**Kick-off: adult patient simulator**

Hospitals and ambulance schools want a full-size adult patient simulator: a training mannequin, lying on its back, for resuscitation and anaesthesia practice. We expect to build 100 a year. It is a premium product: buyers pay for realism and reliability.

**What it must do**
- Take chest compressions of up to 60 mm and 600 N at 120 a minute, and report their depth.
- Breathe by itself or be ventilated, with at least 0.8 litre in both lungs together. The chest must rise visibly, also on one side alone.
- Accept ISO 5361 tracheal tubes of sizes 7 to 8.5. The jaw opens, thrusts forward and can clench.
- Tilt the head 40 degrees back from level and turn it 50 degrees each way.
- Give pulses at neck, arms and groin, blink, pass urine, and recognise drugs injected at the right forearm.
- Take live defibrillator shocks of 360 J.
- Run 8 hours away from mains and compressed air.

**Limits**
- Breastbone at most 290 mm above the table, so that trainees kneel and press as on a patient.
- Torso at most 350 mm wide without its arms.
- At most 22 kg without legs, hands and torso skin, so that one trainer can move it.
- Arms stay where they are put and survive a 70 N pull at the wrist in any direction. They unplug for packing.

**What it must fit**
- Legs turn on a 12 mm axle, 170 mm over its ends, with M6 threads. They take air at 0.4 bar through two 6 mm tubes, and one fluid line.
- Hands push onto a flat tab 17 x 4 mm.
- The torso skin's two electrode posts are M5.

**Use and making**
Indoors, with spilled water and daily wiping. We are a small workshop for medical training equipment. Only simple, cheap tooling can be paid back at this volume, and two technicians assemble and service everything with hand tools.

The designer's answer:

**What the brief loads**

Three cases size the structure. Hands press the breastbone with 600 N, not always in the middle. Someone pulls an arm with 70 N at the wrist, 486 mm from the shoulder's centre, which makes 34 N m there. And the head is swung about by hand. The height limit is the hardest one: 60 mm of travel, its guides, two lungs and a chest that rises must all fit under 290 mm.

**A steel spine inside a thin shell**

The shoulders could be bolted to the plastic back. But a 70 N pull puts nearly 40 N m into each shoulder, and over a plate about 47 mm high that is 800 N of pull on a 4 mm plastic wall. So a bent 4 mm steel chassis carries the loads. It has a low deck under the chest, a higher one under the belly and an upright at the neck. A 6 mm beam of S355, welded to both shoulder plates and along the underside of their sockets, ties the shoulders to the upright, and a welded yoke ties the 12 mm hip axle to the pelvic end. The ABS back shell covers it, and passes the compressions from the chassis's six posts to the table.

**Sixty millimetres of compression**

One central column would need a key against turning, and would take all the tilt of off-centre hands. Two 16 mm shafts, 92 mm apart, share it: 600 N at 40 mm off is 24 N m, or about 460 N on each bush with bush centres 26 mm apart. Each shaft slides inside a tube, with its spring around the tube, which saves height. The two springs give 8.6 N/mm with 9 mm preload, so 8.6 x 69 = 593 N at full depth. Rubber buffers end the stroke, polyurethane rings end the recoil, and a linear potentiometer reads the depth.

**Breathing without losing depth**

An air bladder under the skin would lift the chest cheaply, but it would lie between the hands and the carriage and take 600 N at every stroke. Instead a stiff chest plate hangs on a gimbal at its neck end, and two air cylinders lift its lower end by 10 mm, together or one alone. At 3 bar a 20 mm bore gives 94 N, about 75 N after the return spring. At rest the breastbone lies on the steel carriage, so the rods are out of the load path for centred hands.

Sprung bags as lungs would have one fixed stiffness. Each lung is a rubber bellows hung from the carriage, with its floor on a stepper's lead nut. A mean bore of 101 mm over 60 mm gives 0.48 litre. The floor's springs press with 26 N, and 30 mbar on 80 cm² adds 24 N: 50 N against the drive's 60 N. At 80 mm/s a full stroke takes 0.75 s. If someone compresses full lungs, the floors lift off their nuts and the air escapes.

**Head and airway**

Mouth, tongue and pharynx are one silicone moulding. A printed larynx leaves a 13 mm opening between the cords, and a Y-piece leads to a motorised valve for each lung. The jaw turns on an axle that slides 10 mm for the thrust. A 25 mm air cylinder clenches it: 125 N at a 28.5 mm lever gives about 40 N at the front teeth, 90 mm out. Each eyelid has a micro servo and a 1:1 gear pair. It needs less than 0.1 N m, and the servo is sold as 0.15 N m.

**Joints that stay where they are put**

A clamped ball at the shoulder cannot stop at 60 degrees back and 180 forward, and leaves no way for tubes. Three separate axes meet in the ball's centre instead. Twist and flexion turn on 16 mm journals in spaced bushes, so the brakes do not carry bending. Disc springs press each brake with 1,270 N. With friction of about 0.25 on two faces, that holds 5.5 N m at the plate pivots and 6.5 N m at the journals.

A bare arm of about 1.7 kg needs some 4 N m at the shoulder, and the elbow less than 2 N m. The head, about 2 kg at 0.14 m, needs 2.7 N m, and two pivots hold it. The wrists need only 0.3 N m, from an O-ring in roll and a small disc spring in bend.

The arm bones are 4 mm S355. The arm's weakest steel section is the upper bone beside the elbow's stop notch, 23.3 mm wide. A sideways pull gives 70 N x 262 mm / 62 mm³ = 295 MPa, against a yield of 355.

**Air, power and fluids in the belly**

Eight hours at 22 W is 176 Wh. A lead battery for that weighs about 5 kg and would bring the whole to 22.2 kg, over the limit. A lithium pack of 194 Wh weighs 0.81 kg. A small compressor gives 2.5 litres a minute. The risers use 2 x 3.1 ml x 4 bar absolute x 20 breaths, or 0.5, and the pulses are estimated at 0.6.

Ten bought valves sit on one manifold: 3 bar for risers and jaw, 0.4 bar for pulses, legs and one fluid tank. Two clear tanks hold the fluids. A 50 ohm, 400 J resistor takes the shocks from two contacts tapped M5. Under the chest plate their nuts, lugs and stud ends get a coat of silicone at least 1 mm thick, which stands some 15 kV against the resistor's 5. Motors, cylinders, valves, compressor, sensors, computer, bushes and screws are all bought.

**Processes for a hundred a year**

Back shell and chest plate are vacuum formed over simple male tools, with 6 degrees of draft on the shell's sides, and trimmed on a router. Skull, jaw, arm shells and lung ends are sintered nylon, which needs no mould and allows bosses, hose barbs and tube beds in one piece. Sheet-metal parts are laser-cut, and bent or welded where needed. Only the bellows, the airway and the head skin need rubber moulds.

**Lines that cross moving joints**

Air lines are 4 and 6 mm tube, mostly in push-in fittings. Arm lines enter each ball by a notch and follow its wall through an eye, outside the shoulder's sweep. The bronchial hoses arch in one wide loop that takes up the neck's turning. Each line between arm and body parts at a push-in union or a plug, beside the shoulder or, for the carotids, beside the head, clear of the shoulder's sweep. Only the left vein's drain has none: it lies open, and comes away with the arm. The arms are drawn unplugged, with their lines still joined.

**Assembly and service**

The chassis is built up on the bench, with neck, carriage, lungs, electronics and air, and then goes into the shell. Chest, head and arms follow, and the battery goes in last. Two screws release the battery holder, which lifts straight up once the pump's tubes are pulled off. One set screw frees each arm, and its lines are parted by hand.

**Check against the brief**

Five changes required below before release are not yet in the model: seals in the hood's two cable openings, a way out for the heat under it, a larger battery, a sealing coat on the arms, and longer recoil rings or a damper.

- Compression: 60 mm and 593 N against 60 and 600, met for a single stroke; the springs' fatigue life at 490 MPa has to be worked out. About 3.6 kg on 8.6 N/mm returns in some 0.03 s of a 0.5 s cycle, so 120 a minute is met. If the hands let go at full depth, the carriage hits the recoil rings with up to 335 N x 60 mm = 20 J. That squeezes the two rings, of 250 N/mm each, by about 9 of their 15 mm; longer rings or a damper must be worked out, then tested. Hands 40 mm off the midline load one riser and its wing, with an estimated 250 MPa in the S355 carriage; its fatigue is to be calculated and tested.
- Lungs: 0.96 litre together against 0.8, met. When a trainee ventilates them, the motors must follow the airway's pressure; to be tested. One-sided rise: met in travel. With the chest fully rolled at full depth, its skirt rubs on the inner side strip and has to give 1 to 2 mm; to be tested.
- Tracheal tubes: 13 mm opening; to be tested with cuffs. Jaw thrust of 10 mm, opening by 20 degrees and clenching with 40 N: met.
- Head: 45 degrees back against 40 and 60 each way against 50, met, but only with the head raised or a pillow under the shoulders, because it lies on the table. From about 25 degrees of turn the slack bronchial hose leans on the collar clamp; wear there is to be tested.
- Pulses, blinking, urine and drug recognition: provided. How the pulses feel is to be tested.
- Shocks: the load is rated at 400 J against 360, met for a single shock. Repeated shocks and the insulation are to be tested.
- Running time: 194 / 22 = 8.8 hours for a resting patient with a new battery, met, but 0.9 x 194 / 22 = 7.9 once it has lost a tenth of its capacity, missed. A larger pack has to be fitted. Busy scenarios are to be tested.
- Breastbone: 259 mm, under 265 with the chest raised, against 290, met. Tubes over the valve bank arch to almost 300 mm, and the torso skin must press them down; to be tested.
- Width: about 311 mm over the back shell's rim against 350, met.
- Mass: estimated at 18 kg against 22, met on paper; to be weighed.
- Arms, 70 N pull: met on paper; to be tested against every stop. The bones stand it at 295 MPa. When an arm lies straight out and is pulled toward the head, against its stop, the shoulder beam bends flatwise. At 4 mm that would be 70 N x 620 mm / 85 mm³ = 510 MPa, far over the yield of S355. At 6 mm it is 70 N x 620 mm / 192 mm³ = 226 MPa, and 70 N x 670 mm / 159 mm³ = 295 MPa at the screw holes, which are staggered so that no section loses two. An arm pulled against its flexion stop also twists the beam: 34 N m / (0.29 x 32 mm x 6 mm x 6 mm) = 102 MPa, against a yield of about 205 in shear. The chassis's upright, 84 mm wide, twists at 3 x 48 N m / (84 mm x 4 mm x 4 mm) = 107 MPa in the first case, against about 135, and bends at 34 N m / 224 mm³ = 152 MPa in the second, against 235.
- Arms, pose: bare arms hold it as long as the washers' friction stays above 0.25 x 4 / 5.5 = 0.18; to be tested, also with hands fitted. The 1.5 N m left over carries about 0.3 kg at the wrist. The buyer has yet to tell us the hands' weight; heavier ones need stronger disc springs. One set screw unplugs each arm, and its lines part at three unions and a plug on the left, and at a union and two plugs on the right: met. How well hands reach them under the torso skin is to be tested.
- Leg axle 12 x 170 mm with M6 threads, two 6 mm leg lines at 0.4 bar and one for fluid, hand tab 17 x 4 mm, skin posts M5: met.
- Spilled water: missed. Port plate and display are bedded in silicone sealant, the main switch is a sealed one, and a rubber stopper closes the charging socket. But water can still follow the lines through the hood's two cable openings, each 84 x 58 mm, and could carry a defibrillator's shock to the steel chassis. Before release a split grommet for the lines at each end has to be worked out, and a way out for the 7 W of computer and sound. The insulation is then to be tested wet and the closed hood for heat.
- Daily wiping: not shown. Bare sintered nylon is porous, so the arm shells need a sealing coat; coat and ABS are to be tested with cleaning agents.
- Service with hand tools: met for battery and arms; the rest is to be tested.
- Tooling: two forming tools and three rubber moulds. Neither they nor the product are costed, so whether 100 a year pay them back stays open until we have quotes.

design.py (build123d, millimetres) builds the pieces and their assembly, and ends with product, the parts list, where each made piece names the folder of its shop programs. Its other words: bodies: what moves as one, the first standing still; joins: how the copies of a body hold; joints: a tree, each at 0 in the pose drawn; lifted: off the floor for this move; stops: copies that meet at the end of a range; loops: pins that close a linkage; couples: gears, screws, belts and cables; springs: their two ends; cables: drawn only; order: each copy with the way it comes from, and how far; show: about six seconds of the product at work; along: threaded on before the wire is fixed; bends: pressed aside as the other moves; carries: the load of its use; yearly: how many are made in a year; spec: the ratings, loads, sizes and flows of such a product; drives: what moves each axis; unit: two parts of one bought reducer or screw. Part 1 of 6:

FILE: design.py
"""Adult patient simulator with its torso skin, legs and hands off; both arms lie beside it on their tubes."""

import math
from bisect import bisect
from functools import cache
from itertools import accumulate

from build123d import *


# ---- Back shell. Rows of its inside: x, half width at the rim, floor, corner radius
SHELL_WALL = 4
SHELL_DRAFT = 6
SHELL_TOP = 150
HIP_HALF, WAIST_HALF, CHEST_HALF, SHELL_FLOOR = 150, 141, 154, 4.1
SHELL_ROWS = [(-343, 104, 146, 3), (-341, 116, 112, 22), (-339, 127, 78, 34), (-338, 132, 61, 40), (-334, 141, 34, 44), (-327, 148, 15, 44), (-318, HIP_HALF, 6, 46),
              (-304, HIP_HALF, SHELL_FLOOR, 48), (-270, HIP_HALF, SHELL_FLOOR, 48), (-224, HIP_HALF, 25, 34), (-190, WAIST_HALF, 45, 32), (-150, WAIST_HALF, 41, 32),
              (-100, WAIST_HALF, 27, 40), (-50, WAIST_HALF, 11, 52), (-14, WAIST_HALF, SHELL_FLOOR, 56), (12, 151, SHELL_FLOOR, 62), (50, CHEST_HALF, SHELL_FLOOR, 62),
              (100, CHEST_HALF, SHELL_FLOOR, 66), (134, CHEST_HALF, 24, 58), (150, 141, 38, 48), (164, 125.6, 47, 44), (178, 110.2, 57, 40), (192, 94.8, 72, 34), (200, 85, 106, 22), (203, 80, 146, 3)]
SHELL_BILGE = 1.3  # a corner is this much wider than high
HIP_RIM, HIP_END = 99, -312
SHELL_RIM = [(HIP_END - 12, HIP_RIM), (HIP_END, HIP_RIM, 20), (-205, 113, 60), (-169, 113, 5.5), (-169, 131, 3), (-23, 131, 3), (-23, 117, 5.5), (60, 124, 60), (111.5, 125, 3), (111.5, 107.5, 10.4),
             (132.5, 107.5, 10.4), (132.5, 125, 2), (139, 125, 3), (139, 98, 5.5), (152, 98)]  # x, z, radius
SHOULDER_RIM, SHOULDER_FROM = [(170, 98), (127, 98, 9), (122, 110, 4), (88, 137, 4), (66, 137, 2), (66, 59, 65.9)], 148  # y, z, radius; the last makes the neck's notch
END_WALL, END_LEAN = SHELL_ROWS[0][0], 1 / 17
SLANT_WALL, SLANT_RUN = (176, 112.4), 1.1  # a point of the wall between shoulder and neck, and how fast it closes in
STRIP_AT, STRIP_SIZE, STRIP_THICK, STRIP_SINK, STRIP_SCREWS = (-96, 120), (155, 24), 4, 6.8, [(x, v) for x in (-67, 0, 67) for v in (-7, 6)]
STRIP_LEAD_IN = 2  # on the inner strip's upper edge: it leads a rolled chest plate past
WINDOW_AT, WINDOW_SIZE, WINDOW_TILT, WINDOW_SCREWS = (-271, 78), (78, 25), 6, [(x, v) for x in (-42, 42) for v in (-15.5, 15.5)]
PORTS_AT, PORT_PITCH, PORT_HOLE, PORT_SCREWS = (-91, 86), 21, 14, [(x, v) for x in (-29, 29) for v in (-8, 8)]
SOCKET_AT, SOCKET_SCREWS, SOCKET_SIZE, SOCKET_PLATE = (122, 118), [(-38, -27), (2, -27)], (24, 30), 4
COLLAR_SIZE, COLLAR_Z, COLLAR_SCREWS = (44, 44), 126, [(-13, 12), (13, 12)]
PELVIS_Z, PELVIS_SCREWS, PELVIS_WALL = 84, [(y, v) for y in (-21, 21) for v in (-8, 8)], 6.5
HIP_X, HIP_AXLE, HIP_THREAD = -412, (12, 170), 14  # the legs turn on the axle's ends, and an M6 screw keeps each on
YOKE_PLATE, YOKE_TUBE, YOKE_END, YOKE_MITRE = (64, 32), (25, 3), -423, 22  # they tie the axle to the chassis
URETHRA_Z = 60
PELVIS_PLAN = [(-340, 57), (-426, 31, 12), (-440, 14, 8)]
PELVIS_SIDE = [(-340, 22), (-398, 18, 20), (-420, 62, 40), (-437, 104, 20), (-435, 124, 2), (-427, 124, 2), (-422, 98, 6), (-340, 98)]
HIP_PLATE = [(-35, 97, 3), (-35, 28, 6), (4, 26, 10), (28, 64, 6), (20, 76, 6), (20, 97, 3)]  # along the bracket's side from its middle, z
HIP_CLIP = (-9, 92)
FEMORAL_AT = (-392, 33.5, 96)  # the femoral pulses lie on ledges at the rim
BACK_SPEAKERS = [(x, y) for x in (33, 63) for y in (-44, 44)]
SOUND_HOLES = [(6, 0), (0, 6), (-6, 0), (0, -6)]

# ---- Chest plate. Rows of its inside: x, half width, crown
CHEST_WALL = 3
CHEST_EDGE = 163
CHEST_ROWS = [(-135, 120, 222), (-110, 124, 230), (-66, 126, 240), (-20, 127, 250), (25, 128, 254), (60, 127, 249), (85, 121, 240), (105, 108, 226), (125, 84, 200)]
CHEST_ARCH = [(0, 1, 0), (0.3, 0.93, 0.3), (0.58, 0.74, 0.58), (0.82, 0.49, 0.84), (0.93, 0.34, 0.955), (1.02, 0.2, 0.985), (1.28, -0.16, 1.01)]  # run, height, width, as shares
CHEST_PLAN = [(-66, 0), (-68, 22), (-80, 52), (-102, 78), (-116, 104), (-112, 135), (100, 135), (112, 100), (108, 66), (96, 34), (91, 0)]  # half of the trim line
RIB_PITCH, RIB_HEIGHT, RIB_FIRST = 32, 3.5, 23
CHEST_SPEAKERS = [(-16, 0.76), (-33, 0.45), (70, 0.47)]  # x, run from the sternum
CUP_DEPTHS = (4.5, 8, 8)  # of their cups; those at the flanks clear the lung motors when the chest rolls
CHEST_VENT = (-91, -0.95)
SHOCK_CONTACTS = [(-80, -0.85), (60, 0.74)]
RIB_SWEEP = [(0, 0), (15, 6), (40, 27), (70, 41), (100, 46), (135, 40)]  # y, and how far a rib has run toward the belly

# ---- Head and neck. Rows: x, half width, back, front, widest line, fullness in front and behind
SKIN_WALL = 2
NECK_Z = 125
HEAD_ROWS = [(187, 57, 68, 182, 125, 2, 2), (222, 57, 68, 183, 125, 2, 2), (252, 55, 66, 176, 122, 2, 2), (268, 55, 65, 177, 122, 2, 2), (277, 56, 68, 192, 122, 1.95, 2),
             (284, 59, 70, 210, 124, 1.85, 2), (291, 62, 71, 221, 126, 1.8, 2), (300, 66, 68, 225, 126, 1.8, 2), (310, 68, 58, 221, 122, 1.9, 2), (320, 70, 36, 217, 116, 2, 2.1),
             (334, 72, 19, 214, 110, 2.1, 2.2), (355, 75, 5, 210, 104, 2.2, 2.4), (380, 77, 0, 200, 98, 2.4, 2.4), (400, 78, 0, 193, 95, 2.5, 2.4), (420, 77, 2, 187, 93, 2.4, 2.4),
             (438, 72, 10, 175, 93, 2.3, 2.2), (456, 61, 25, 158, 94, 2.2, 2.1), (470, 46, 45, 140, 95, 2.1, 2), (479, 27, 67, 121, 95, 2, 2), (483, 7, 88, 102, 95, 2, 2)]
HEAD_STEPS = [(0, 0), (5, 55), (12, 100), (24, 165), (48, 250), (56, 320), (64, 425)]  # section number, run along the outline: close together over the face
# swellings and hollows, on both sides: x, y, z, their three radii, height
FACE_FORMS = [(386, 33, 190, 14, 20, 30, -11), (408, 32, 184, 11, 26, 25, 2.5), (366, 52, 170, 16, 16, 22, 4), (336, 56, 165, 18, 20, 22, -2), (296, 12, 218, 11, 14, 16, 2),
              (285, 42, 166, 11, 22, 24, 6), (298, 60, 128, 11, 20, 24, 5), (408, 72, 140, 18, 20, 20, -2.5)]
FACE_DETAILS = [(321, 7, 214, 5, 15, 20, 2.2), (342, 7, 212, 5.5, 15, 20, 3), (311, 5, 220, 4, 16, 20, -0.5), (367, 15, 205, 6.5, 5.5, 20, 6.5), (388, 33, 180, 8, 13, 25, 2)]
NOSE_ROWS = [(354, 0, 12), (361, 3, 12), (369, 16, 12), (377, 22, 11), (386, 16, 9.5), (397, 4, 9), (408, 0, 9)]  # x, height, half width
MOUTH_X, MOUTH_SIZE = 331, (12, 52)
NOSTRIL = (364, 8, 215)
EYE_OPENING, EYE_OPENING_Y = (11, 23), 34.5  # the shut lid fills it
FACE_PORES = [(378.5, 17.3, 195.2), (350, 11.4, 210.4)]  # beside the nose, over the lip
EAR_HOLE = (355, 62)  # x, z of the tube behind the left ear
EAR_AT, EAR_LEAN, EAR_FLARE, EAR_RIDGE = (336, 74, 97), 30, 17, 2.5
EAR_OUTLINE = [(32, 3), (27, 14), (14, 17), (0, 13), (-14, 11), (-28, 9), (-33, 2), (-27, -6), (-14, -14), (2, -19), (18, -18), (29, -9)]
EAR_RINGS = [(0.72, -9), (0.8, -2), (0.95, 3), (1, 6.5), (0.93, 9), (0.8, 8), (0.72, 5), (0.58, 5.5), (0.45, 6), (0.32, 3.5), (0.15, 2)]  # share of the outline, height

# ---- Arms: x runs from the elbow toward the shoulder, z toward the front. Rows as for the head
ARM_WALL, ARM_SEAM = 3, 1
UPPER_ARM, FOREARM = 235, 254
UPPER_ROWS = [(0, 35, -44, 24, 0, 2.2, 2.2), (70, 39, -48, 35, 0, 2.2, 2.2), (120, 41, -49, 39, 0, 2.2, 2.2), (175, 43, -51, 39, 0, 2.2, 2.2), (215, 46, -54, 43, 0, 2.1, 2.1),
              (235, 47, -54, 43, 0, 2, 2), (253, 43, -49, 40, 0, 2, 2), (268, 33, -37, 31, 0, 2, 2), (277, 21, -23, 20, 0, 2, 2), (281, 7, -8, 7, 0, 2, 2)]
FOREARM_ROWS = [(-FOREARM, 24, -25, 21, 0, 2.4, 2.4), (-215, 26, -28, 23, 0, 2.3, 2.3), (-160, 29, -33, 25, 0, 2.2, 2.2), (-100, 33, -38, 28, 0, 2.2, 2.2), (-62, 34, -40, 28, 0, 2.2, 2.2),
                (-30, 33, -41, 23, 0, 2.2, 2.2), (-1, 32, -42, 19, 0, 2.2, 2.2)]
KNUCKLE_ROWS = [(-12, 28, -23, 17, 0, 2.4, 2.2), (0, 29, -24, 17, 0, 2.4, 2.2), (10, 27, -21, 15, 0, 2.4, 2.2), (18, 22, -15, 11, 0, 2.4, 2.2), (22, 16, -9, 7, 0, 2.4, 2.2), (23.5, 9, -4, 4, 0, 2.4, 2.2)]
ELBOW_MOUTH = [(19, -17), (38, 3), (62, 23), (75, 35), (99, 60), (-20, 60), (-20, -17)]
ELBOW_LIP_AT, ELBOW_LIP_D = (39, 0, 22), 70
KNUCKLE_ROOM = 25.5
LEFT_ELBOW_AT, LEFT_ARM_TURN = (-98, -243, 44.3), (-27, -2.4, 0.2)  # place; roll, pitch and heading as it lies
RIGHT_ELBOW_AT, RIGHT_ARM_TURN = (-338, 243, 44.6), (15, -2.8, -8)

ARM_SCREWS = {"upper": [(70, -29), (70, 29), (183, -33), (183, 33)], "fore": [(-55, -27), (-55, 27), (-142, -24), (-142, 24), (-236, -17.5), (-236, 17.5)]}
BALL_SCREW, BALL_LIP_Z, ARM_SCREW_SEAT, ARM_RECESS, BALL_NOTCH = (256, 34), -19.5, 8, 7, (27, 21)
PULSE_WINDOWS, PULSE_Y, BRACHIAL_Z = (114, 148), 17, 34.3
RADIAL_AT, RADIAL_SLOPE, RADIAL_WINDOW = (-220, 5, 20.6), 0.04, (-191, -175)
DRUG_SLOT, DRUG_PORT, DRUG_ANGLE = -211, -178, 52  # on the right forearm: x of the slot and of the port, degrees round from its front
DRUG_SLOT_SIZE, DRUG_PORT_D = (30, 11), 12
ANTENNA, ANTENNA_R = (20, 14, 3), 17  # the reader's coil lies round the port, this far from the arm's axis
TAG_BOARD_AT, TAG_BOARD, TAG_SCREWS, TAG_PLUG = (-130, 0, 33), (56, 28), (-23, 23), 15.5
BONE_Z, BONE_FROM, BONE_TO, BONE_FLANGE = -18, 26, 96, 21  # top of the bones' flanges, where they begin; where the forearm's ends, its width
UPPER_FLANGE, UPPER_WEB, BONE_TAB = 23, 6, (-19, -8)  # the upper arm's bone: its flange's width, the top of its web, its tab in the twist plate
BONE_WEB, ELBOW_WEB = 24, 28  # of forearm and upper arm, between the flanges: they bear 22 N m, or 80 N sideways at the wrist
CUFF_SPEAKER_AT, LINE_EYE_X, LINE_EYE = (90, 0, 29), 241, (28, 74)  # the eye: degrees round from the arm's outer side
BONE_SCREWS = {"upper": [(40, -11), (60, -16), (140, -14)], "fore": [(-52, 13), (-88, 13)]}
SHAKER_AT, SHAKER_SCREWS = (102, -15, BONE_Z), (-22, 22)  # seizure motor
TWIST_X, TWIST_PLATE, TWIST_SLEEVE, FORK_HALF = 160, 6, (25, 18), 14  # the twist plate's face and thickness; the sleeve: across, long
LINK_X, LINK_Y, LINK_HALF, LINK_PIN_IN, FLEXION_STOP = (-15, 25), (-13, 19), 20, 7, -45  # about the ball's centre, where the shoulder's three axes meet
SHOULDER_PIN, PIN_LENGTH, PIN_COLLAR, CROSS_SCREW_IN = 12, 101, (20, 2), 10
WRIST_X, WRIST_BARREL, WRIST_NECK, WRIST_NECK_AT, TAB_SIZE = -251, 26, 18, (-240, -232), (32, 17, 4)
WRIST_HUB, WRIST_HUB_Y, WRIST_NUT_Y, WRIST_SPRING = 10, (-5.5, 7), -8.4, (8, 3.2, 0.5, 0.55)  # spring: outside, bore, thickness, fitted height; 0.3 N m at 220 N
ELBOW_RANGE, TWIST_RANGE, ABDUCTION_RANGE, FLEXION_RANGE, WRIST_RANGE = 135, 60, 90, (-60, 180), 60
ABDUCTION_AS_LAID = (0, 45)  # left and right
HARNESS_TAPE, TUBE_COUPLING, ARM_PLUG, SENSOR_PLUG = (14, 12, 14), (10, 4.1, 22), (10, 5.1, 20), (8, 3.1, 18)  # on the arms' lines: across, bore, long

# ---- Friction pivots of neck, shoulders and elbows. Disc springs in series give 1,270 N, each over 0.4 of travel, which holds 5 to 6 N m; the nut or screw sets it
LINK_THICK, BEND_RADIUS, FRICTION_THICK, FRICTION_D, PRESSURE_THICK = 4, 4, 1, 24, 2
HUB_R, STOP_R, STOP_EAR, PIVOT_D, PIVOT_LENGTH, PIVOT_SEAT, PIVOT_THREAD = 20, 16.5, 7.5, 8, 12, 3, 16
PIVOT_HOLE, STOP_HOLE = PIVOT_D + 0.1, PIVOT_D + 0.2  # the stop pins are as thick as the pivots
DISC_SPRING = (20, 8.2, 1, 1.15)
STOP_PIN, LINK_PIN, NECK_PIN, YAW_PIN = 12, 16, 20, 26  # lengths

# ---- Journals of the neck's yaw and the shoulders' twist and flexion. Two spaced bushes take the bending, 40 N m at 14 MPa, and the washers only brake
JOURNAL_D, JOURNAL_PLAY, JOURNAL_BUSH, JOURNAL_WASHER = 16, 0.04, (18, 10), 2
JOURNAL_FLATS, JOURNAL_END, JOURNAL_SEAT, JOURNAL_THREAD = 13, (1.5, 5.3), 9, 22  # the flats: across; from and to, beyond the housing
YAW_FLANGE, YAW_JOURNAL, YAW_BORE, YAW_SCREW = (56, 5), 44, 40, 60
FLANGE_CIRCLE, FLANGE_SCREWS, YAW_SLOT = 44, (115, 180, 245), (10, 66)  # the flange's slot, which clears the stop pin: wide, degrees to each side

# ---- Chassis
DECK_THICK, BELLY_DECK, CHEST_DECK, UPRIGHT_X, UPRIGHT_HALF = 4, 56, 24, 122, 42
END_FLANGE, END_RELIEF = (60, 98), (4, -324)  # turned up against the pelvic strip: half its width, its top; the reliefs beside it: wide, to x
DECK_WINDOWS = [((-228, 2), (56, 62)), ((-262, -90), (70, 26)), ((-262, 92), (48, 30))]  # middle, size
DECK_PATH = [(END_WALL, BELLY_DECK - 2), (-122, BELLY_DECK - 2), (-62, CHEST_DECK - 2), (UPRIGHT_X - 2, CHEST_DECK - 2), (UPRIGHT_X - 2, NECK_Z + 29)]
DECK_PLAN = [(-331, 100, 6), (-316, 117, 6), (-212, 117, 6), (-202, 106, 6), (-136, 106, 6), (-136, 60, 4), (2, 60, 4), (2, 83, 4), (106, 83, 4), (106, UPRIGHT_HALF, 3), (130, UPRIGHT_HALF)]
CHEST_POSTS, BELLY_POSTS = [(x, y) for x in (6, 92) for y in (-30, 30)], [(-287, -27), (-287, 31)]
POST_D, POST_THREAD, PLATE_THICK = 16, 10, 3
BEAM_Z, BEAM_THICK, BEAM_KNEE, BEAM_RELIEF, BEAM_SCREWS = (46, 78), 6, 74, (18, 7), [(-34, 54), (-22, 70), (22, 70), (34, 54)]  # ties both shoulders to the upright
INSERTS = {3: (4.6, 4), 5: (7, 9.5)}  # brass, bonded into laminate and acrylic: across, long

# ---- Belly: enclosure, valve bank, battery, air and fluid
BOX_X, BOX_Y, BOX_LENGTH, BOX_WIDTH, BOX_TOP, BOX_RADIUS, SHEET = -240, 2, 176, 130, 172, 18, 2
TIE_THREAD = 10
TIE_BAR, TIE_Z, TIE_SCREWS, FOOT_SCREWS, FOOT_Y = 12, 144, (-36, 36), (-62, 62), 51
HOOD_NOTCH, PANEL_SCREWS, PANEL_Z = (84, 58), (-20, 20), 122
RIM_WIDTH, RIM_THICK, RIM_SCREWS = 17, 3, (-64, 64)
BOARD_AT, BOARD_SIZE, BOARD_LIFT, BOARD_HOLES = (-254, BOX_Y), (130, 96), 10, [(x, y) for x in (-60, 60) for y in (-36, 36)]
BOARD_PLUGS = {"supply": (41, -41), "left bronchus": (22, -42), "left arm": (6, -42), "pump": (-6, -42), "display": (-21, -42), "valves": (-58, 0), "head": (-39, 42), "computer": (-19, 42),
               "compressor": (-6.5, 42), "right arm": (26, 42), "right bronchus": (43, 42), "right lung": (59, 22), "shock": (59, 7), "depth": (59, -6), "left lung": (59, -22),
               "left feedback": (23.5, -12), "right feedback": (23.5, 18), "ecg": (-59, 22), "legs": (-39, -42), "cuff": (-20, -19)}
SHOCK_LOAD_X, SHOCK_LOAD_SCREWS = -171, (-30, 30)
MANIFOLD_AT, MANIFOLD_SIZE, MANIFOLD_SCREWS, MANIFOLD_FOOT_Y = (-239, 53.5), (146, 25, 30), (-56, 56), 7
VALVE_PITCH, VALVE_COUNT, VALVE_SIZE, BLANK_STATION, LEG_STATIONS = 14, 10, (13.4, 29, 28), 3, (0, 6)
MANIFOLD_THREADS = {"gallery": 10, "valve": 7.5, "outlet": 6.5, "tank": 5.5, "foot": 7.5}
VALVE_SCREWS, GALLERY_Z, OUTLET_Z, OUTLET_Y = (4.5, 26), 12.5, 20.3, 4.5  # over the manifold's underside; behind its middle
GALLERY_DEPTHS = (96, 40)  # from the pelvic end 0.4 bar for seven stations, from the other 3 bar for three
VALVE_SEAL, SEAL_SQUEEZE = (9, 14, 1), 0.2
HOLDER_X, HOLDER_LENGTH, HOLDER_Y, HOLDER_TOP = -267, 104, -129, 132
BATTERY_SIZE = (104, 60, 71)  # 5 x 3 upright 18650 cells, a bay of 9 for the protection board and the screw's boss, walls of 1.5
HOLDER_SCREWS, HOLDER_FOOT_Y, BATTERY_SCREW = [(-58, -95), (-58, -82)], -75, (-27.5, 116)  # with its two screws out, the holder lifts straight off the dock, with pack and pump
DOCK_Y, DOCK_SIZE, DOCK_SCREWS, DOCK_BLADES, DOCK_BLADE = -88, (10, 28, 12), (-10, 10), (-5, 0, 5), (6, 0.8, 7)  # blades: plus, thermistor, minus
BATTERY_Z = BELLY_DECK + SHEET
PUMP_AT, PUMP_SCREWS = (-262, -84), (-26, 26)
FUSE_AT, FUSE_SIZE, CHARGER_AT, CHARGER_SIZE, CHARGER_SCREWS = (-8, 129), (28, 16, 12), (-154, -86), (30, 38, 16), [(0, -13), (0, 13)]
COMPRESSOR_AT, COMPRESSOR_SCREWS, MOUNT_SIZE = (-262, 94), [(u, v) for u in (-34, 34) for v in (-14, 14)], (10, 12)  # on its mounts it swings at 23 Hz and runs at 55
RECEIVER_AT, RECEIVER_SIZE, RECEIVER_PORTS = (-182, 97), (54, 80), 19
TANK_X, TANK_LENGTH, TANK_D, TANK_WALL, TANK_CAP = -168, 66, 30, 3, 12
TANK_PORTS = [(180, 195), (180, 220)]  # degrees from straight up to each tank's outlet and its air port, so that no fitting lies over the battery
CAP_SPIGOT, CAP_BORE, CAP_PASSAGE = 8, (4.2, 16), 3.2  # a port's passage: across and deep; off the axis
TANKS, CLAMP_X, CLAMP_WIDTH, CLAMP_SCREWS, CLAMP_LUG = [(-115, 139), (-84, 146)], -179, 14, (-98, -78), (4.5, 19)
ELBOW_FITTING, FILTER_SIZE = (17, 8), (8, 22)  # the elbow's mouth: out, up; the filter keeps the liquid out of the valves
ELBOW_SWIVEL = -25  # the filter points inward, so the apex contact comes down on one side of its tube and the carriage on the other

# ---- Chest mechanism but for the bellows
COMPRESSION, RISE, LUNG_STROKE = 60, 10, 60
COLUMNS, SHAFT_D, SHAFT_FOOT, TUBE_D, TUBE_FLANGE, TUBE_CIRCLE = (-32, 60), 16, 78, 29, (50, 38), 40
BUFFER, BUSH_LENGTH, SHAFT_THREAD, TUBE_THREAD = 8, 17, 16, 8
REBOUND_RING = (22, 17, 15)  # two of 250 N/mm end the recoil: 1.6 mm and 800 N at 0.6 m/s
SPRING_D, SPRING_WIRE, SPRING_COILS, SPRING_PRELOAD = 39, 4, 14, 9  # two springs of 4.3 N/mm: 600 N and 490 MPa at full depth
WING_Z, SPINE_Z, SPINE_HALF, SPINE_X, SPINE_BEND = 168, 204, 27, (-54, 82), 6
WING_PLAN = [(-54, 35), (-54, 42, 3), (-84, 42, 5), (-84, 82, 6), (-34, 82, 20), (-10, 106, 20), (44, 106, 16), (58, 66, 20), (82, 41, 3), (82, 35)]
GAUGE_X = 14
CONTACT_HEAD, CONTACT_STUD, CONTACT_SEATS, CONTACT_THREAD = (13, 12), 13, (-8, -12), 7  # the torso skin's M5 posts, which pads and paddles touch, screw into the heads
LUNG_X, LUNG_Y, LUNG_TURN = 18, 74, 12  # each lung takes in 0.48 litre; its hose leaves by the chest plate's neckline, clear of the shoulder's socket and beam
GASKET_THICK, GASKET_GAP, LUNG_PAD = 1, 0.8, (16, 3)
BELLOWS_D, BELLOWS_WALL, BELLOWS_FOLDS, FOLD_PITCH, CUFF_D, CUFF = 114, 1.2, 6, 7, 90, 9
GUIDE_EYE, GUIDE_ROD = (155, 162), (6, 92.8, 175)  # the floor's eye; the rod: diameter, from, to
LEAD_NUT, NUT_SLOT, CUFF_TIE = (22, 10.5, 3.5), 11.1, (4.8, 1.3)  # the nut's flange: across, flats, thick
LUNG_SPRING_Y, LUNG_SPRING_D, LUNG_SPRING = 27, 16, (1, 30, 150)  # wire, coils, preload: two give 26 N empty and 16 N full, against 10 N of the bellows
RELIEF_X, RELIEF_PORTS = 30, (3, 4.5)  # four ports: across, how far round the stem
BRONCHUS_BARB = (9, 7, 12)  # for 10 x 8 hose: across, bore, long
LUNG_FLOOR_Z, NUT_Z, GUIDE_R, SPIGOT_Z, MOTOR_SCREWS = 90, 153, 32, 158, 31
RISE_X, RISE_Y, RISE_TOP, ROD_HEAD, ROD_NECK, ROD_CROWN = -64, 62, 200, (20, 4), 9, 1
ROD_SWAY, ROD_LIP = 3, 4  # room for a rod's head to each side when the chest rolls; the lips under it
HINGE_X, HINGE_Z, HINGE_AXLE, ROLL_X, ROLL_Z, ROLL_SCREW = 92, 194, (8, 60), (66, 84), 223, 40  # the chest tilts on the axle and rolls on the screw
RISE_CYLINDER, LOCK_CYLINDER, CYLINDER_ROD_OUT = (35.5, 47, 22), (39.5, 49, 26), 6  # ISO 21287, bores 20 and 25: side, length, screws
BRONCHUS_AT, BRONCHUS_SIZE, BRONCHUS_SCREWS = (97, 62), (36, 36, 100), [(-12, -10), (2, 10)]  # the chest plate passes over it when rolled at full depth
BRONCHUS_PORTS = (92, 64)  # over the valve's foot: from the carina, to the lung

# ---- Inside the head
NECK_PIVOT_X, NECK_BAR, NECK_PITCH_RANGE, NECK_YAW_RANGE = 208, (50, 25), (-50, 25), 60  # as it lies the head is 20 back
NECK_BAR_END, BRACKET_Z, BRACKET_TAB = NECK_PIVOT_X + 13, (93, 126), (103, 116)
SKULL_FROM, SKULL_SPLIT, SKULL_BASE, SKULL_DEPTH, SKULL_WALL = 238, 130, 300, 2.4, 3.2
BASE_SCREWS, FACE_SCREWS = [(y, z) for y in (-14, 14) for z in (100, 119)], [(x, side * y) for x, y in ((372, 63), (445, 48)) for side in (-1, 1)]
FACE_WELL, FACE_WELL_WAYS = 6.5, (-90, 90, -45, 45)  # the wells of the face screws: wide, and the way in which each is open to the skin
VOICE_AT, CAROTID_X, CAROTID_ANGLE, THROAT_WING = (-39, 106), 233, 42, (264, 24)  # the wings: where they end, and half the gap between them
JAW_AT, JAW_RANGE, JAW_THRUST, JAW_LEVER, JAW_HALF, JAW_AXLE = (345, 116), 20, 10, 29.5, 50, (8, 120)
JAW_TAIL = JAW_THRUST + 2  # the lever's end is swept back by the jaw's range, so it lands flat on the lock's rod at any thrust
MOUTH_LINER, LIP_FLANGE, GUM_Z, GUM_THICK = (20, 60), (6, 1.5), 191, 7  # the flange that is bonded behind the lips: wide, thick
UPPER_JAW_X, LOWER_JAW_X = MOUTH_X + MOUTH_LINER[0] / 2, MOUTH_X - MOUTH_LINER[0] / 2
JAW_BAND = [(286, 157), (LOWER_JAW_X, 147), (LOWER_JAW_X, 240), (296, 240), (294, 205)]
JAW_SPRING_X, JAW_SPRING_Z, JAW_SPRING_D, JAW_SPRING = 359, (121, 166), 9, (0.8, 16, 12)  # wire, coils, preload
PULSE_TUBE, PULSE_RIB = (6, 4, 30), 11
TEETH_Z, TEETH_R, TEETH_HEIGHT, TEETH_BASE, TEETH_SQUEEZE = 167, 39, 4.8, (6, 3), 0.3
TEETH_PEG, TEETH_PEGS = (6.5, 6), [(-15, 30), (15, 30)]
PEG_HOLES = (6.8, 7.2)  # one places the teeth, the other takes up the scatter
AIRWAY_WALL, BEND_Z, PHARYNX, PHARYNX_END, TONGUE_R = 2, 190, (38, 14), 290, 22  # the pharynx's lower end: across, corner radius
TRACHEA_Z, TRACHEA_BARB, LARYNX_END = 157, (19, 16, 12), 277  # the barb takes 22 x 18 ribbed hose
GLOTTIS, CORD_LEAN = 13, 14  # what passes between the cords: a size 8.5 tracheal tube, ISO 5361, with its cuff
GULLET_Z, GULLET_D, GULLET_LEAN, GULLET_LENGTH = 141, 12, 30, 34
CARINA_X, CARINA_Z, CARINA_D, CARINA_THREAD, CARINA_SCREWS = (124, 136), 152.5, 22, 9, [(143, -18), (143, 18)]  # 240 from the teeth
CARINA_SPLAY, CARINA_LEAN, CARINA_BRANCH = 30, 30, (10, 15, 6)  # its two branches splay from upright, and lean toward the chest beyond a knee: across, to the knee, from there to the barb
JAW_SENSOR, JAW_MAGNET = (14, 12, 5), (4, 3)
EYE_AT, EYE_D, LID_R, LID_WALL, LID_RANGE = (387, 31, 169), 24, 14.3, 1.6, 50
LID_TEETH, LID_MODULE, LID_GEAR_Y, LID_GEAR_WIDTH, LID_PIN = 24, 1, 14, 3.5, (2, 40)
SERVO_Y, SERVO_EARS = 28.4, (-8.6, 19.2)
LOCK_WALL_X, LOCK_WALL, FRAME_WALL_X, FRAME_SEAT, FRAME_SCREWS = 415.1, 5, 413, 126, [(429, -27), (429, 27), (452, 0)]  # the third holds the frame's heel against the jaw's spring

BUTTON_HEADS = {3: (5.7, 1.65, 2), 4: (7.6, 2.2, 2.5), 5: (9.5, 2.75, 3), 8: (14, 4.4, 5)}  # ISO 7380: across, high, socket
CAP_HEADS, LOCK_NUTS = {3: (5.5, 2.5), 5: (8.5, 4)}, {3: (5.5, 2.4, 4), 6: (10, 5.2, 7)}  # ISO 4762: across, socket; ISO 10511: flats, thread, high
SUNK_HEAD = 2.24  # ISO 10642: across, in diameters
CLEAR = {3: 3.4, 4: 4.5, 5: 5.5, 6: 6.2, 8: 9}
PITCH = {3: 0.5, 4: 0.7, 5: 0.8, 6: 1, 8: 1.25}
PILOT = {2.2: 1.8, 2.9: 2.3, 3.9: 3.1}


LOW, HIGH = (Align.CENTER, Align.CENTER, Align.MIN), (Align.CENTER, Align.CENTER, Align.MAX)
SIDES = (-1, 1)


def through(rows, at):
    """The row whose first value is at, on curves that pass through the rows and never overshoot them."""
    def rate(i, c):
        return (rows[i + 1][c] - rows[i][c]) / (rows[i + 1][0] - rows[i][0])

    def slope(i, c):
        p, q = rate(max(i - 1, 0), c), rate(min(i, len(rows) - 2), c)
        return 2 * p * q / (p + q) if p * q > 0 else 0

    k = min(max(bisect([r[0] for r in rows], at) - 1, 0), len(rows) - 2)
    h = rows[k + 1][0] - rows[k][0]
    t = min(max((at - rows[k][0]) / h, 0), 1)
    return [(1 + 2 * t) * (1 - t) ** 2 * rows[k][c] + t * (1 - t) ** 2 * h * slope(k, c) + t * t * (3 - 2 * t) * rows[k + 1][c] + t * t * (t - 1) * h * slope(k + 1, c) for c in range(1, len(rows[0]))]


def stations(rows, count, steps=None):
    """Rows for count sections, at even steps along the outline or at the steps given."""
    run = [0, *accumulate(math.hypot(b[0] - a[0], max(abs(v - u) for u, v in zip(a[1:4], b[1:4]))) for a, b in zip(rows, rows[1:]))]
    table, steps = [(s, *r) for s, r in zip(run, rows)], steps or [(0, 0), (count - 1, 1)]
    return [through(table, through(steps, i)[0] * run[-1] / steps[-1][1]) for i in range(count)]


def oval(row, count, crowd=0.0):
    """Points round a section, from its back; crowd draws them together in front."""
    x, half, back, front, mid, *full = row
    points = []
    for j in range(count):
        turn = 2 * math.pi * j / count
        turn += crowd * math.sin(turn)
        across, up = math.sin(turn), -math.cos(turn)
        n = full[up < 0]
        reach = (abs(across) ** n + abs(up) ** n) ** (-1 / n)
        points.append(Vector(x, half * across * reach, mid + (front - mid if up > 0 else mid - back) * up * reach))
    return points


def swollen(grid, height, closed=True):
    """A grid of sections moved outward by height (a size, or a function of the point); its two end sections stay flat."""
    out = []
    for i, ring in enumerate(grid):
        before, after, n, moved = grid[max(i - 1, 0)], grid[min(i + 1, len(grid) - 1)], len(ring), []
        for j, p in enumerate(ring):
            round_it = ring[(j + 1) % n] - ring[j - 1] if closed else ring[min(j + 1, n - 1)] - ring[max(j - 1, 0)]
            moved.append(p + round_it.normalized().cross((after[j] - before[j]).normalized()).normalized() * (height(p) if callable(height) else height))
        out.append(moved)
    for i in (0, -1):
        x = sum(p.X for p in out[i]) / len(out[i])
        out[i] = [Vector(x, p.Y, p.Z) for p in out[i]]
    return out


def curve(points, closed=False):
    return Edge.make_spline(points, periodic=closed, parameters=list(range(len(points) + closed)))


def lofted(grid):
    """The solid through closed sections."""
    return Solid.make_loft([Wire([curve(ring, True)]) for ring in grid])


def bumps(table):
    return lambda p: sum(h * math.exp(-((p.X - x) / a) ** 2 - ((p.Y - side * y) / b) ** 2 - ((p.Z - z) / c) ** 2) for x, y, z, a, b, c, h in table for side in SIDES)


@cache
def shell_grid():
    """Sections of the back shell's inside: wall, bilge, flat floor, bilge, wall."""
    grid, lean = [], math.tan(math.radians(SHELL_DRAFT))
    for x, half, floor, r in stations(SHELL_ROWS, 84):
        r, last = min(r, 0.9 * (SHELL_TOP - floor)), math.atan(SHELL_BILGE / lean)
        bilge = [(SHELL_BILGE * r * math.sin(a), floor + r - r * math.cos(a)) for a in (k * last / 6 for k in range(7))]
        y = half - (SHELL_TOP - bilge[-1][1]) * lean - bilge[-1][0]
        side = [(y - 0.1, floor), *((y + u, z) for u, z in bilge), (y + bilge[-1][0] + 0.1 * lean, bilge[-1][1] + 0.1), (half, SHELL_TOP)]
        grid.append([Vector(x, -y, z) for y, z in side[::-1]] + [Vector(x, y, z) for y, z in side])
    return grid


@cache
def shell_body(wall=0.0):
    """The room inside the back shell, or with wall all that its outside encloses."""
    wires = []
    for ring in swollen(shell_grid(), wall, closed=False):
        a, b = (Vector(p.X, p.Y, SHELL_TOP + 1 - wall / 4) for p in (ring[0], ring[-1]))
        wires.append(Wire([Edge.make_line(a, ring[2]), curve(ring[2:9]), Edge.make_line(ring[8], ring[11]), curve(ring[11:18]), Edge.make_line(ring[17], b), Edge.make_line(b, a)]))
    return Solid.make_loft(wires)


def chest_point(x, run):
    """A point of the chest plate's inside without its ribs; run goes from the sternum (0) down the left (-) or the right side."""
    half, crown = through(CHEST_ROWS, x)
    height, width = through(CHEST_ARCH, abs(run))
    return Vector(x, math.copysign(half * width, run), CHEST_EDGE + (crown - CHEST_EDGE) * height)


def rib(p):
    """How far the ribs stand out: they fade into the sternum and into the skirt."""
    wave = math.cos(math.pi * (p.X - RIB_FIRST + through(RIB_SWEEP, abs(p.Y))[0]) / RIB_PITCH) ** 2
    sternum, skirt = math.exp(-(p.Y / 13) ** 2), through([(182, 0), (183, 0), (200, 1), (201, 1)], p.Z)[0]
    return RIB_HEIGHT * skirt * ((1 - (1 - wave) ** 1.5) * (1 - sternum) + 0.6 * sternum)


@cache
def chest_grid():
    first, last, skirt = CHEST_ROWS[0][0], CHEST_ROWS[-1][0], CHEST_ARCH[-1][0]
    return swollen([[chest_point(first + (last - first) * i / 52, skirt * (1 - j / 17)) for j in range(35)] for i in range(53)], rib, closed=False)


@cache
def chest_body(inner=0.0, outer=CHEST_WALL):
    """The untrimmed layer between two heights over the chest plate's inside."""
    wires = []
    for i, (a, b) in enumerate(zip(swollen(chest_grid(), inner, closed=False), swollen(chest_grid(), outer, closed=False))):
        if i in (0, len(chest_grid()) - 1):
            b = [Vector(a[0].X, p.Y, p.Z) for p in b]
        wires.append(Wire([curve(b), Edge.make_line(b[-1], a[-1]), curve(a[::-1]), Edge.make_line(a[0], b[0])]))
    return Solid.make_loft(wires)


@cache
def chest_room():
    """All that lies under the chest plate and its glue."""
    return Solid.make_loft([Wire([curve(ring), Edge.make_line(ring[-1], ring[0])]) for ring in swollen(chest_grid(), -0.2, closed=False)])


@cache
def head_grid():
    return swollen([oval(row, 56, 0.62) for row in stations(HEAD_ROWS, HEAD_STEPS[-1][0] + 1, HEAD_STEPS)], bumps(FACE_FORMS))


def nose(p):
    height, half = through(NOSE_ROWS, p.X)
    return Vector(0, 0, height * math.exp(-abs(p.Y / half) ** 2.4) * (p.Z > NECK_Z))


@cache
def head_body(depth=0.0):
    """Head and neck with nose and lips, or what lies depth under the plain face."""
    if depth:
        grid = swollen(head_grid(), -depth)
        return lofted([[p - Vector(depth, 0, 0) for p in grid[0]], *grid[1:]])
    return lofted([[p + nose(p) for p in ring] for ring in swollen(head_grid(), bumps(FACE_DETAILS))])


@cache
def ear_body():
    """The right ear, from its root over the rim into the bowl."""
    ear = lofted([[Vector(u * share, height + EAR_RIDGE * (0.2 < share < 0.7 and abs(u) < 5), v * share) for u, v in EAR_OUTLINE] for share, height in EAR_RINGS])
    return Location(EAR_AT) * Rot(0, EAR_LEAN, 0) * Rot(EAR_FLARE, 0, 4) * ear


@cache
def limb_body(name, wall=0.0):
    """An arm's outside, or the room wall under it."""
    rows, count = {"upper": (UPPER_ROWS, 26), "fore": (FOREARM_ROWS, 12), "knuckle": (KNUCKLE_ROWS, 12)}[name]
    return lofted(swollen([oval(row, 20) for row in stations(rows, count)], -wall))


@cache
def limb_wall(name):
    return limb_body(name).cut(limb_body(name, ARM_WALL))


def lying(at, turn):
    return Location(at) * Rot(0, 0, turn[2]) * Rot(0, turn[1], 0) * Rot(turn[0], 0, 0)


LEFT_ARM, RIGHT_ARM = lying(LEFT_ELBOW_AT, LEFT_ARM_TURN), lying(RIGHT_ELBOW_AT, RIGHT_ARM_TURN)


def spot(point, normal=(0, 0, 1), x_dir=None):
    return Location(Plane(origin=point, x_dir=x_dir, z_dir=normal))


def mirrored(half):
    """A half outline and its twin across the first axis."""
    return [*half, *((p[0], -p[1], *p[2:]) for p in half[::-1] if p[1])]


def outline(points):
    """A face through (u, v) points; a third number rounds that corner."""
    face = Face(Wire.make_polygon([p[:2] for p in points]))
    for u, v, *r in points:
        if r:
            face = face.fillet_2d(r[0], [min(face.vertices(), key=lambda c: math.hypot(c.X - u, c.Y - v))])
    return face


def bent(path, thick=LINK_THICK, radius=BEND_RADIUS):
    """The outline of sheet that is bent along a middle line."""
    points, left, right = [Vector(*p) for p in path], [], []
    ways = [(b - a).normalized() for a, b in zip(points, points[1:])]
    for p, a, b in zip(points, [ways[0], *ways], [*ways, ways[-1]]):
        out, turn = Vector(-a.Y - b.Y, a.X + b.X) * (thick / 2 / (1 + a.dot(b))), a.cross(b).Z
        for side, edge in ((1, left), (-1, right)):
            q = p + out * side
            edge.append((q.X, q.Y, radius + thick * (turn * side < 0)) if turn else (q.X, q.Y))
    return left + right[::-1]


def prism(axis, shape, start, end, mode=Mode.ADD):
    """Extrudes an outline or a sketch along x (drawn in y, z), y (drawn in x, z) or z."""
    plane = {"x": Plane.YZ.offset(start), "y": Plane.XZ.offset(-start), "z": Plane.XY.offset(start)}[axis]
    with BuildSketch(plane) as profile:
        add(outline(shape) if isinstance(shape, list) else shape)
    extrude(profile.sketch, end - start, dir=[axis == k for k in "xyz"], mode=mode)


def turned(profile, mode=Mode.ADD):
    """Revolves an outline of (radius, z) points."""
    with BuildSketch(Plane.XZ) as section:
        add(outline(profile))
    revolve(section.sketch, Axis.Z, mode=mode)


def block(xs, ys, zs, mode=Mode.ADD):
    with Locations((sum(xs) / 2, sum(ys) / 2, sum(zs) / 2)):
        Box(*(abs(b - a) for a, b in (xs, ys, zs)), mode=mode)


def boss(places, d, height, mode=Mode.ADD):
    with Locations(*places):
        Cylinder(d / 2, height, align=LOW, mode=mode)


def bore(places, d, depth):
    with Locations(*places):
        Cylinder(d / 2, depth, align=HIGH, mode=Mode.SUBTRACT)


def blind_hole(places, d, depth):
    """A drilled hole with the drill's point."""
    bore(places, d, depth)
    with Locations(*[place * Pos(0, 0, -depth) for place in places]):
        Cone(0, d / 2, 0.3 * d, align=HIGH, mode=Mode.SUBTRACT)


def tap_hole(places, m, length):
    """A blind thread, and under it two pitches more of its core hole."""
    bore(places, round(m - PITCH[m], 1), length + 2 * PITCH[m])
    bore(places, m, length)


def lead_in(places, d):
    """Breaks the mouth of a bore."""
    with Locations(*places):
        Cone(d / 2, d / 2 + 0.5, 0.5, align=HIGH, mode=Mode.SUBTRACT)


def polar(r, degrees):
    return r * math.cos(math.radians(degrees)), r * math.sin(math.radians(degrees))


def teardrop(r=FRICTION_D / 2 + 0.5):
    """A disc with an ear round the stop pin, which lies on +x."""
    lean = math.degrees(math.acos((r - STOP_EAR) / STOP_R))
    a, b = ([Vector(x, 0) + Vector(*polar(radius, side * lean)) for side in SIDES] for x, radius in ((0, r), (STOP_R, STOP_EAR)))
    return Face(Wire([Edge.make_three_point_arc(a[1], (-r, 0), a[0]), Edge.make_line(a[0], b[0]), Edge.make_three_point_arc(b[0], (STOP_R + STOP_EAR, 0), b[1]), Edge.make_line(b[1], a[1])]))


def fixed_leg(arm, pins, hub=None):
    """The plate of a pivot that carries its screw, and its stop pin at one of the angles given."""
    with BuildSketch() as leg:
        add(hub or Face(Wire.make_circle(FRICTION_D / 2 + 1)))
        add(outline(arm))
        Circle(PIVOT_HOLE / 2, mode=Mode.SUBTRACT)
        with Locations(*[polar(STOP_R, a) for a in pins]):
            Circle(STOP_HOLE / 2, mode=Mode.SUBTRACT)
    return leg.sketch


def turning_leg(arm, first, last, hole=PIVOT_HOLE):
    """The plate of a pivot that turns against the stop pin, which runs in its notch between two angles."""
    half, floor, reach = PIVOT_D / 2 + 0.02, STOP_R - PIVOT_D / 2 - 0.3, HUB_R + 10
    inner, outer = ([Vector(*polar(r, a)) for a in (first - math.degrees(math.asin(half / r)), (first + last) / 2, last + math.degrees(math.asin(half / r)))] for r in (floor, reach))
    with BuildSketch() as leg:
        Circle(HUB_R)
        if arm:
            add(outline(arm))
        add(Face(Wire([Edge.make_three_point_arc(*outer), Edge.make_line(outer[2], inner[2]), Edge.make_three_point_arc(*inner[::-1]), Edge.make_line(inner[0], outer[0])])), mode=Mode.SUBTRACT)
        Circle(hole / 2, mode=Mode.SUBTRACT)
    return leg.sketch


def spline(d):
    """The 21 serrations of a servo's output."""
    return [polar(d / 2 - 0.25 * (k % 2), 180 * k / 21) for k in range(42)]


def gear(teeth, first, last, phase):
    """Teeth first to last of an involute wheel, on a sector or a disc; tooth 0 points at phase degrees."""
    pitch = LID_MODULE * teeth / 2
    base, root, tip = pitch * math.cos(math.radians(20)), pitch - 1.25 * LID_MODULE, pitch + LID_MODULE

    def half(r):
        roll = math.acos(min(base / r, 1))
        return math.degrees((math.pi * LID_MODULE / 2 - 0.15) / pitch / 2 + math.tan(math.radians(20)) - math.radians(20) - math.tan(roll) + roll)

    flank, edges, feet = [base + (tip - base) * k / 4 for k in range(5)], [], []
    for k in range(first, last + 1):
        mid = phase + 360 * k / teeth
        up, down = ([Vector(*polar(r, mid + side * half(r))) for r in flank] for side in SIDES)
        feet += [Vector(*polar(root, mid + side * half(base))) for side in SIDES]
        edges += [Edge.make_line(feet[-2], up[0]), Edge.make_spline(up), Edge.make_line(up[-1], down[-1]), Edge.make_spline(down[::-1]), Edge.make_line(down[0], feet[-1])]
    ends = feet[1:] + ([feet[0]] if last - first + 1 == teeth else [Vector(), Vector(), feet[0]])
    return Face(Wire(edges + [Edge.make_line(a, b) for a, b in zip(ends[::2], ends[1::2])]))


def on_wall(side, half, at, inside=False):
    """A place on a flat stretch of the back shell's side: x toward the head on the left side, y up, z away from the wall."""
    lean = math.radians(SHELL_DRAFT)
    normal = Vector(0, side * math.cos(lean), -math.sin(lean))
    inner = Vector(at[0], side * (half - 0.05 - (SHELL_TOP - at[1]) * math.tan(lean)), at[1])
    return spot(inner, -normal, (side, 0, 0)) if inside else spot(inner + normal * (SHELL_WALL + 0.03), normal, (-side, 0, 0))


def on_end(inside=False):
    """The middle of the pelvic bracket's seat on the shell's end wall."""
    inner, normal = Vector(END_WALL + (SHELL_ROWS[0][2] - PELVIS_Z) * END_LEAN, 0, PELVIS_Z), Vector(-1, 0, -END_LEAN).normalized()
    return spot(inner, -normal, (0, 1, 0)) if inside else spot(inner + normal * (SHELL_WALL + 0.03), normal, (0, -1, 0))


def on_slant(side):
    """The middle of a collar plate's seat, inside the wall between shoulder and neck."""
    lean = math.tan(math.radians(SHELL_DRAFT))
    normal = Vector(-SLANT_RUN, -side, lean).normalized()
    return spot(Vector(SLANT_WALL[0], side * (SLANT_WALL[1] - (SHELL_TOP - COLLAR_Z) * lean), COLLAR_Z) + normal * 0.1, normal, Vector(0, 0, 1).cross(normal))


def on_pelvis(side):
    """Where a hip plate lies on a side of the pelvic bracket: its middle, at floor level."""
    a, b = (Vector(p[0], side * p[1]) for p in PELVIS_PLAN[:2])
    along = (b - a).normalized()
    normal = along.cross(Vector(0, 0, 1))
    return spot((a + b) / 2 + along * 2 + normal * min(side, 0) * STRIP_THICK, normal, along)


def on_chest(x, run):
    """A place under the chest plate, z outward."""
    across, along = chest_point(x, run + 0.02) - chest_point(x, run - 0.02), chest_point(x + 2, run) - chest_point(x - 2, run)
    normal = along.cross(across).normalized()
    return spot(chest_point(x, run), normal, along.normalized())

def on_carotid(side):
    """The lower end of a carotid pulse, which lies against the inside of the neck's skin."""
    depth, (up, across) = SKIN_WALL + PULSE_TUBE[0] / 2, polar(1, side * CAROTID_ANGLE)
    a, b = (Vector(x, (half - depth) * across, mid + (front - mid - depth) * up) for x in (CAROTID_X, CAROTID_X + 0.7 * PULSE_TUBE[2]) for half, _, front, mid, *_ in [through(HEAD_ROWS, x)])
    return spot(a, b - a, (b - a).cross(Vector(0, across, up)).cross(b - a))


def around(place, points, z=0.0):
    return [place * Pos(u, v, z) for u, v in points]


def under(points, z):
    """Places for what points or goes in from below."""
    return [Pos(*at, z) * FLIP for at in points]


def square(pitch):
    return [(u * pitch / 2, v * pitch / 2) for u in SIDES for v in SIDES]


FLIP = Rot(180, 0, 0)
STRIPS, STRIP_NUTS = ([on_wall(side, WAIST_HALF, STRIP_AT, inside) for side in SIDES] for inside in (False, True))
WINDOW = on_wall(-1, HIP_HALF, WINDOW_AT) * Rot(0, 0, WINDOW_TILT)
PORTS, PORT_PLATE = on_wall(-1, WAIST_HALF, PORTS_AT), on_wall(-1, WAIST_HALF, PORTS_AT, True)
SOCKETS = [on_wall(side, CHEST_HALF, SOCKET_AT) for side in SIDES]
SOCKET_BOLTS = [around(place, [(-side * u, v) for u, v in SOCKET_SCREWS]) for side, place in zip(SIDES, SOCKETS)]
SPEAKER_CUPS = [on_chest(x, side * run) for x, run in CHEST_SPEAKERS for side in SIDES]
CONTACTS = [on_chest(*at) for at in SHOCK_CONTACTS]
LUNGS = [Location((LUNG_X, side * LUNG_Y, 0), (0, 0, side * LUNG_TURN)) for side in SIDES]
RISERS = [Location((RISE_X, side * RISE_Y, WING_Z - RISE_CYLINDER[1]), (0, 0, -90)) for side in SIDES]
TUBE_SCREWS = [polar(TUBE_CIRCLE / 2, a) for a in (0, 120, 240)]
BOX = Pos(BOX_X, BOX_Y, 0)
TIE_X = BOX_LENGTH / 2 - SHEET - TIE_BAR / 2
STATIONS = [(k - (VALVE_COUNT - 1) / 2) * VALVE_PITCH for k in range(VALVE_COUNT)]
TUBE_TOP = SPINE_Z - COMPRESSION - BUFFER - 1
TUBE_STEP = SHAFT_FOOT + REBOUND_RING[2] + 1
CHEST_TILT, CHEST_ROLL = (math.degrees(math.atan(RISE / arm)) for arm in (HINGE_X - RISE_X, 2 * RISE_Y))
ROLL_STEP = spot((ROLL_X[1] + 0.2 - ROLL_SCREW, 0, ROLL_Z), (1, 0, 0), (0, 1, 0))
LUNG_ROOM = (LUNG_FLOOR_Z + 2, WING_Z - GASKET_GAP - 4)
CUFF_TOP = LUNG_FLOOR_Z + 2 * CUFF + BELLOWS_FOLDS * FOLD_PITCH
BRONCHI = [Location((BRONCHUS_AT[0], side * BRONCHUS_AT[1], CHEST_DECK)) for side in SIDES]
LOCK = spot((LOCK_WALL_X, 0, JAW_AT[1] - JAW_LEVER + 1), (-1, 0, 0), (0, 0, 1))
SERVO_Z = EYE_AT[2] - LID_MODULE * LID_TEETH
SERVOS = [spot((EYE_AT[0], side * SERVO_Y, SERVO_Z), (0, -side, 0), (-1, 0, 0)) for side in SIDES]
TEETH = [spot((x + way * (AIRWAY_WALL - TEETH_SQUEEZE), 0, TEETH_Z), (way, 0, 0), (0, way, 0)) for x, way in ((UPPER_JAW_X, -1), (LOWER_JAW_X, 1))]
GUM_BACK = TEETH_SQUEEZE - AIRWAY_WALL - GUM_THICK
PHARYNX_Z, JAW_STOP_Z = BEND_Z - (LOWER_JAW_X - SKULL_BASE) - PHARYNX[0] / 2, JAW_AT[1] - JAW_LEVER + JAW_THRUST + 6
GULLET = Pos(PHARYNX_END - 2, 0, GULLET_Z) * Rot(0, -90 - GULLET_LEAN, 0)
CARINA_KNEES = [Pos(sum(CARINA_X) / 2, 0, CARINA_Z) * Rot(-side * CARINA_SPLAY, 0, 0) * Pos(0, 0, CARINA_BRANCH[1]) for side in SIDES]
CARINA_OUTLETS = [knee * Rot(0, -CARINA_LEAN, 0) * Pos(0, 0, CARINA_BRANCH[2]) for knee in CARINA_KNEES]
MAGNET_SEAT = spot((JAW_AT[0] - 5, 0, JAW_STOP_Z + 2.5), (1, 0, 0))

SOCKET_SEATS = [on_wall(side, CHEST_HALF, SOCKET_AT, True) for side in SIDES]
COLLARS = [on_slant(side) for side in SIDES]
YOKE = on_end() * Pos(0, 0, PELVIS_WALL)
TUBE_CLIP = on_pelvis(-1) * Pos(*HIP_CLIP) * FLIP
MANIFOLD = Pos(*MANIFOLD_AT, BOX_TOP)
VALVES = [MANIFOLD * Pos(x, -MANIFOLD_SIZE[1] / 2, 0) for x in STATIONS]
OUTLETS = [MANIFOLD * Pos(x, OUTLET_Y, MANIFOLD_SIZE[2]) for x in STATIONS]
PANELS = [BOX * Rot(0, 0, 180), BOX]
COMPRESSOR = Location((*COMPRESSOR_AT, BELLY_DECK + MOUNT_SIZE[1]), (0, 0, 180))
MOUNTS, CHARGER_HOLES = ([(x + u, y + v) for u, v in screws] for (x, y), screws in ((COMPRESSOR_AT, COMPRESSOR_SCREWS), (CHARGER_AT, CHARGER_SCREWS)))
RECEIVER_HOLES = [*square(RECEIVER_PORTS), (0, 0)]
AIR_PORTS = around(Pos(*RECEIVER_AT, BELLY_DECK), RECEIVER_HOLES, RECEIVER_SIZE[1])  # regulator, compressor, 3 bar gallery, inlet, safety valve
HIGH_PORT = spot((STATIONS[-3] + VALVE_PITCH / 2, MANIFOLD_SIZE[1] / 2, GALLERY_Z), (0, 1, 0))
FUSE = spot((BOX_X + BOX_LENGTH / 2, *FUSE_AT), (1, 0, 0), (0, 1, 0))
DOCK = Pos(HOLDER_X + (HOLDER_LENGTH + DOCK_SIZE[0]) / 2 + 1, DOCK_Y, BELLY_DECK)
BATTERY_Y = HOLDER_Y + SHEET + BATTERY_SIZE[1] / 2
TANK_AIR = spot((STATIONS[BLANK_STATION], MANIFOLD_SIZE[1] / 2, OUTLET_Z), (0, 1, 0))
TANK_ENDS = [Pos(TANK_X, *at) * Rot(turn, 0, 0) * spot((side * TANK_LENGTH / 2, 0, 0), (side, 0, 0), (0, 0, 1)) for at, ports in zip(TANKS, TANK_PORTS) for side, turn in zip(SIDES, ports)]
CAP_PORTS = [spot((way * TANK_D / 2, 0, TANK_CAP / 2), (way, 0, 0), (0, 0, 1)) for way in (1, -1)]
CAP_MOUTHS = [Pos(way * CAP_PASSAGE, 0, -CAP_SPIGOT) * FLIP for way in (1, -1)]
TANK_SEATS = [*(end * CAP_PORTS[0] for end in TANK_ENDS), *(end * CAP_PORTS[1] for end in TANK_ENDS[1::2])]  # outlet and air port of each tank, then their fillers
TANK_ELBOW = TANK_SEATS[1] * Rot(0, 0, ELBOW_SWIVEL)
TANK_FILTER = TANK_ELBOW * spot((ELBOW_FITTING[0] + 2, 0, ELBOW_FITTING[1]), (1, 0, 0))
EYES = [Pos(EYE_AT[0], side * EYE_AT[1], EYE_AT[2]) for side in SIDES]
ARMS = [LEFT_ARM, RIGHT_ARM]
SHOULDERS = [arm * Pos(UPPER_ARM, 0, 0) * Rot(0, 0, side * laid) for side, arm, laid in zip(SIDES, ARMS, ABDUCTION_AS_LAID)]
LINKS = [place * Rot(0, 0, -side * 90) for side, place in zip(SIDES, SHOULDERS)]
WRISTS = [arm * spot((WRIST_X, 0, 0), (1, 0, 0), (0, 0, -1)) for arm in ARMS]
# Friction pivots: z = 0 is the fixed face, x points to the stop pin. Left and right: shoulder abduction, neck pitch and elbow; then the neck's yaw
LINK_BACK, LINK_FRONT = (spot((0, 0, way * LINK_HALF), (0, 0, way), (1, 0, 0)) for way in SIDES)
PIVOTS = [*(link * LINK_BACK for link in LINKS), *(spot((NECK_PIVOT_X, side * NECK_BAR[0] / 2, NECK_Z), (0, side, 0), (-1, 0, 0)) for side in SIDES),
          *(arm * spot((0, -FRICTION_THICK / 2, 0), (0, 1, 0), (-1, 0, 0)) for arm in ARMS), spot((UPRIGHT_X - DECK_THICK, 0, NECK_Z), (-1, 0, 0), (0, 1, 0))]
ABDUCTION, PITCH_PIVOT, ELBOW, YAW = 0, 2, 4, 6
NECK_FACE, YAW_SEAT = (PIVOTS[YAW] * Pos(0, 0, z) for z in (-DECK_THICK - JOURNAL_WASHER, PIVOT_LENGTH - YAW_SCREW))
FLANGE_HOLES = [polar(FLANGE_CIRCLE / 2, a) for a in FLANGE_SCREWS]
# The shoulders' journals: z = 0 is the housing's face at the springs. Left and right: twist, then flexion
TWIST_HOUSING, LINK_LENGTH = TWIST_SLEEVE[1] + 2 * LINK_THICK, LINK_X[1] - LINK_X[0]
FORK_X, CHEEK_Z = TWIST_X + JOURNAL_WASHER + TWIST_HOUSING, LINK_HALF + FRICTION_THICK + LINK_THICK / 2
FORKS = [arm * Pos(UPPER_ARM, 0, 0) * turn for arm, turn in zip(ARMS, (Location(), FLIP))]
LINK_ENDS = [spot((x, 0, 0), (way, 0, 0), (0, 0, 1)) for x, way in zip(LINK_X, SIDES)]
LINK_STOP = spot((LINK_X[1], *polar(STOP_R, FLEXION_STOP)), (1, 0, 0))
JOURNALS = [*(arm * spot((FORK_X, 0, 0), (1, 0, 0), (0, 0, 1)) for arm in ARMS), *(link * LINK_ENDS[0] for link in LINKS)]
JOURNAL_FACES = [face for k, place in enumerate(JOURNALS) for face in (place * Pos(0, 0, -(TWIST_HOUSING, LINK_LENGTH)[k // 2]) * FLIP, place)]
TWIST, FLEXION = 0, 2
KEYED_TOP = JOURNAL_WASHER + LINK_THICK
LINK_PINS = [LINK_BACK * Pos(STOP_R, 0, -LINK_PIN_IN), LINK_FRONT * Pos(0, 0, -LINK_PIN_IN), LINK_STOP * Pos(0, 0, KEYED_TOP - LINK_PIN)]  # the abduction's stop and its front pivot; the flexion's stop
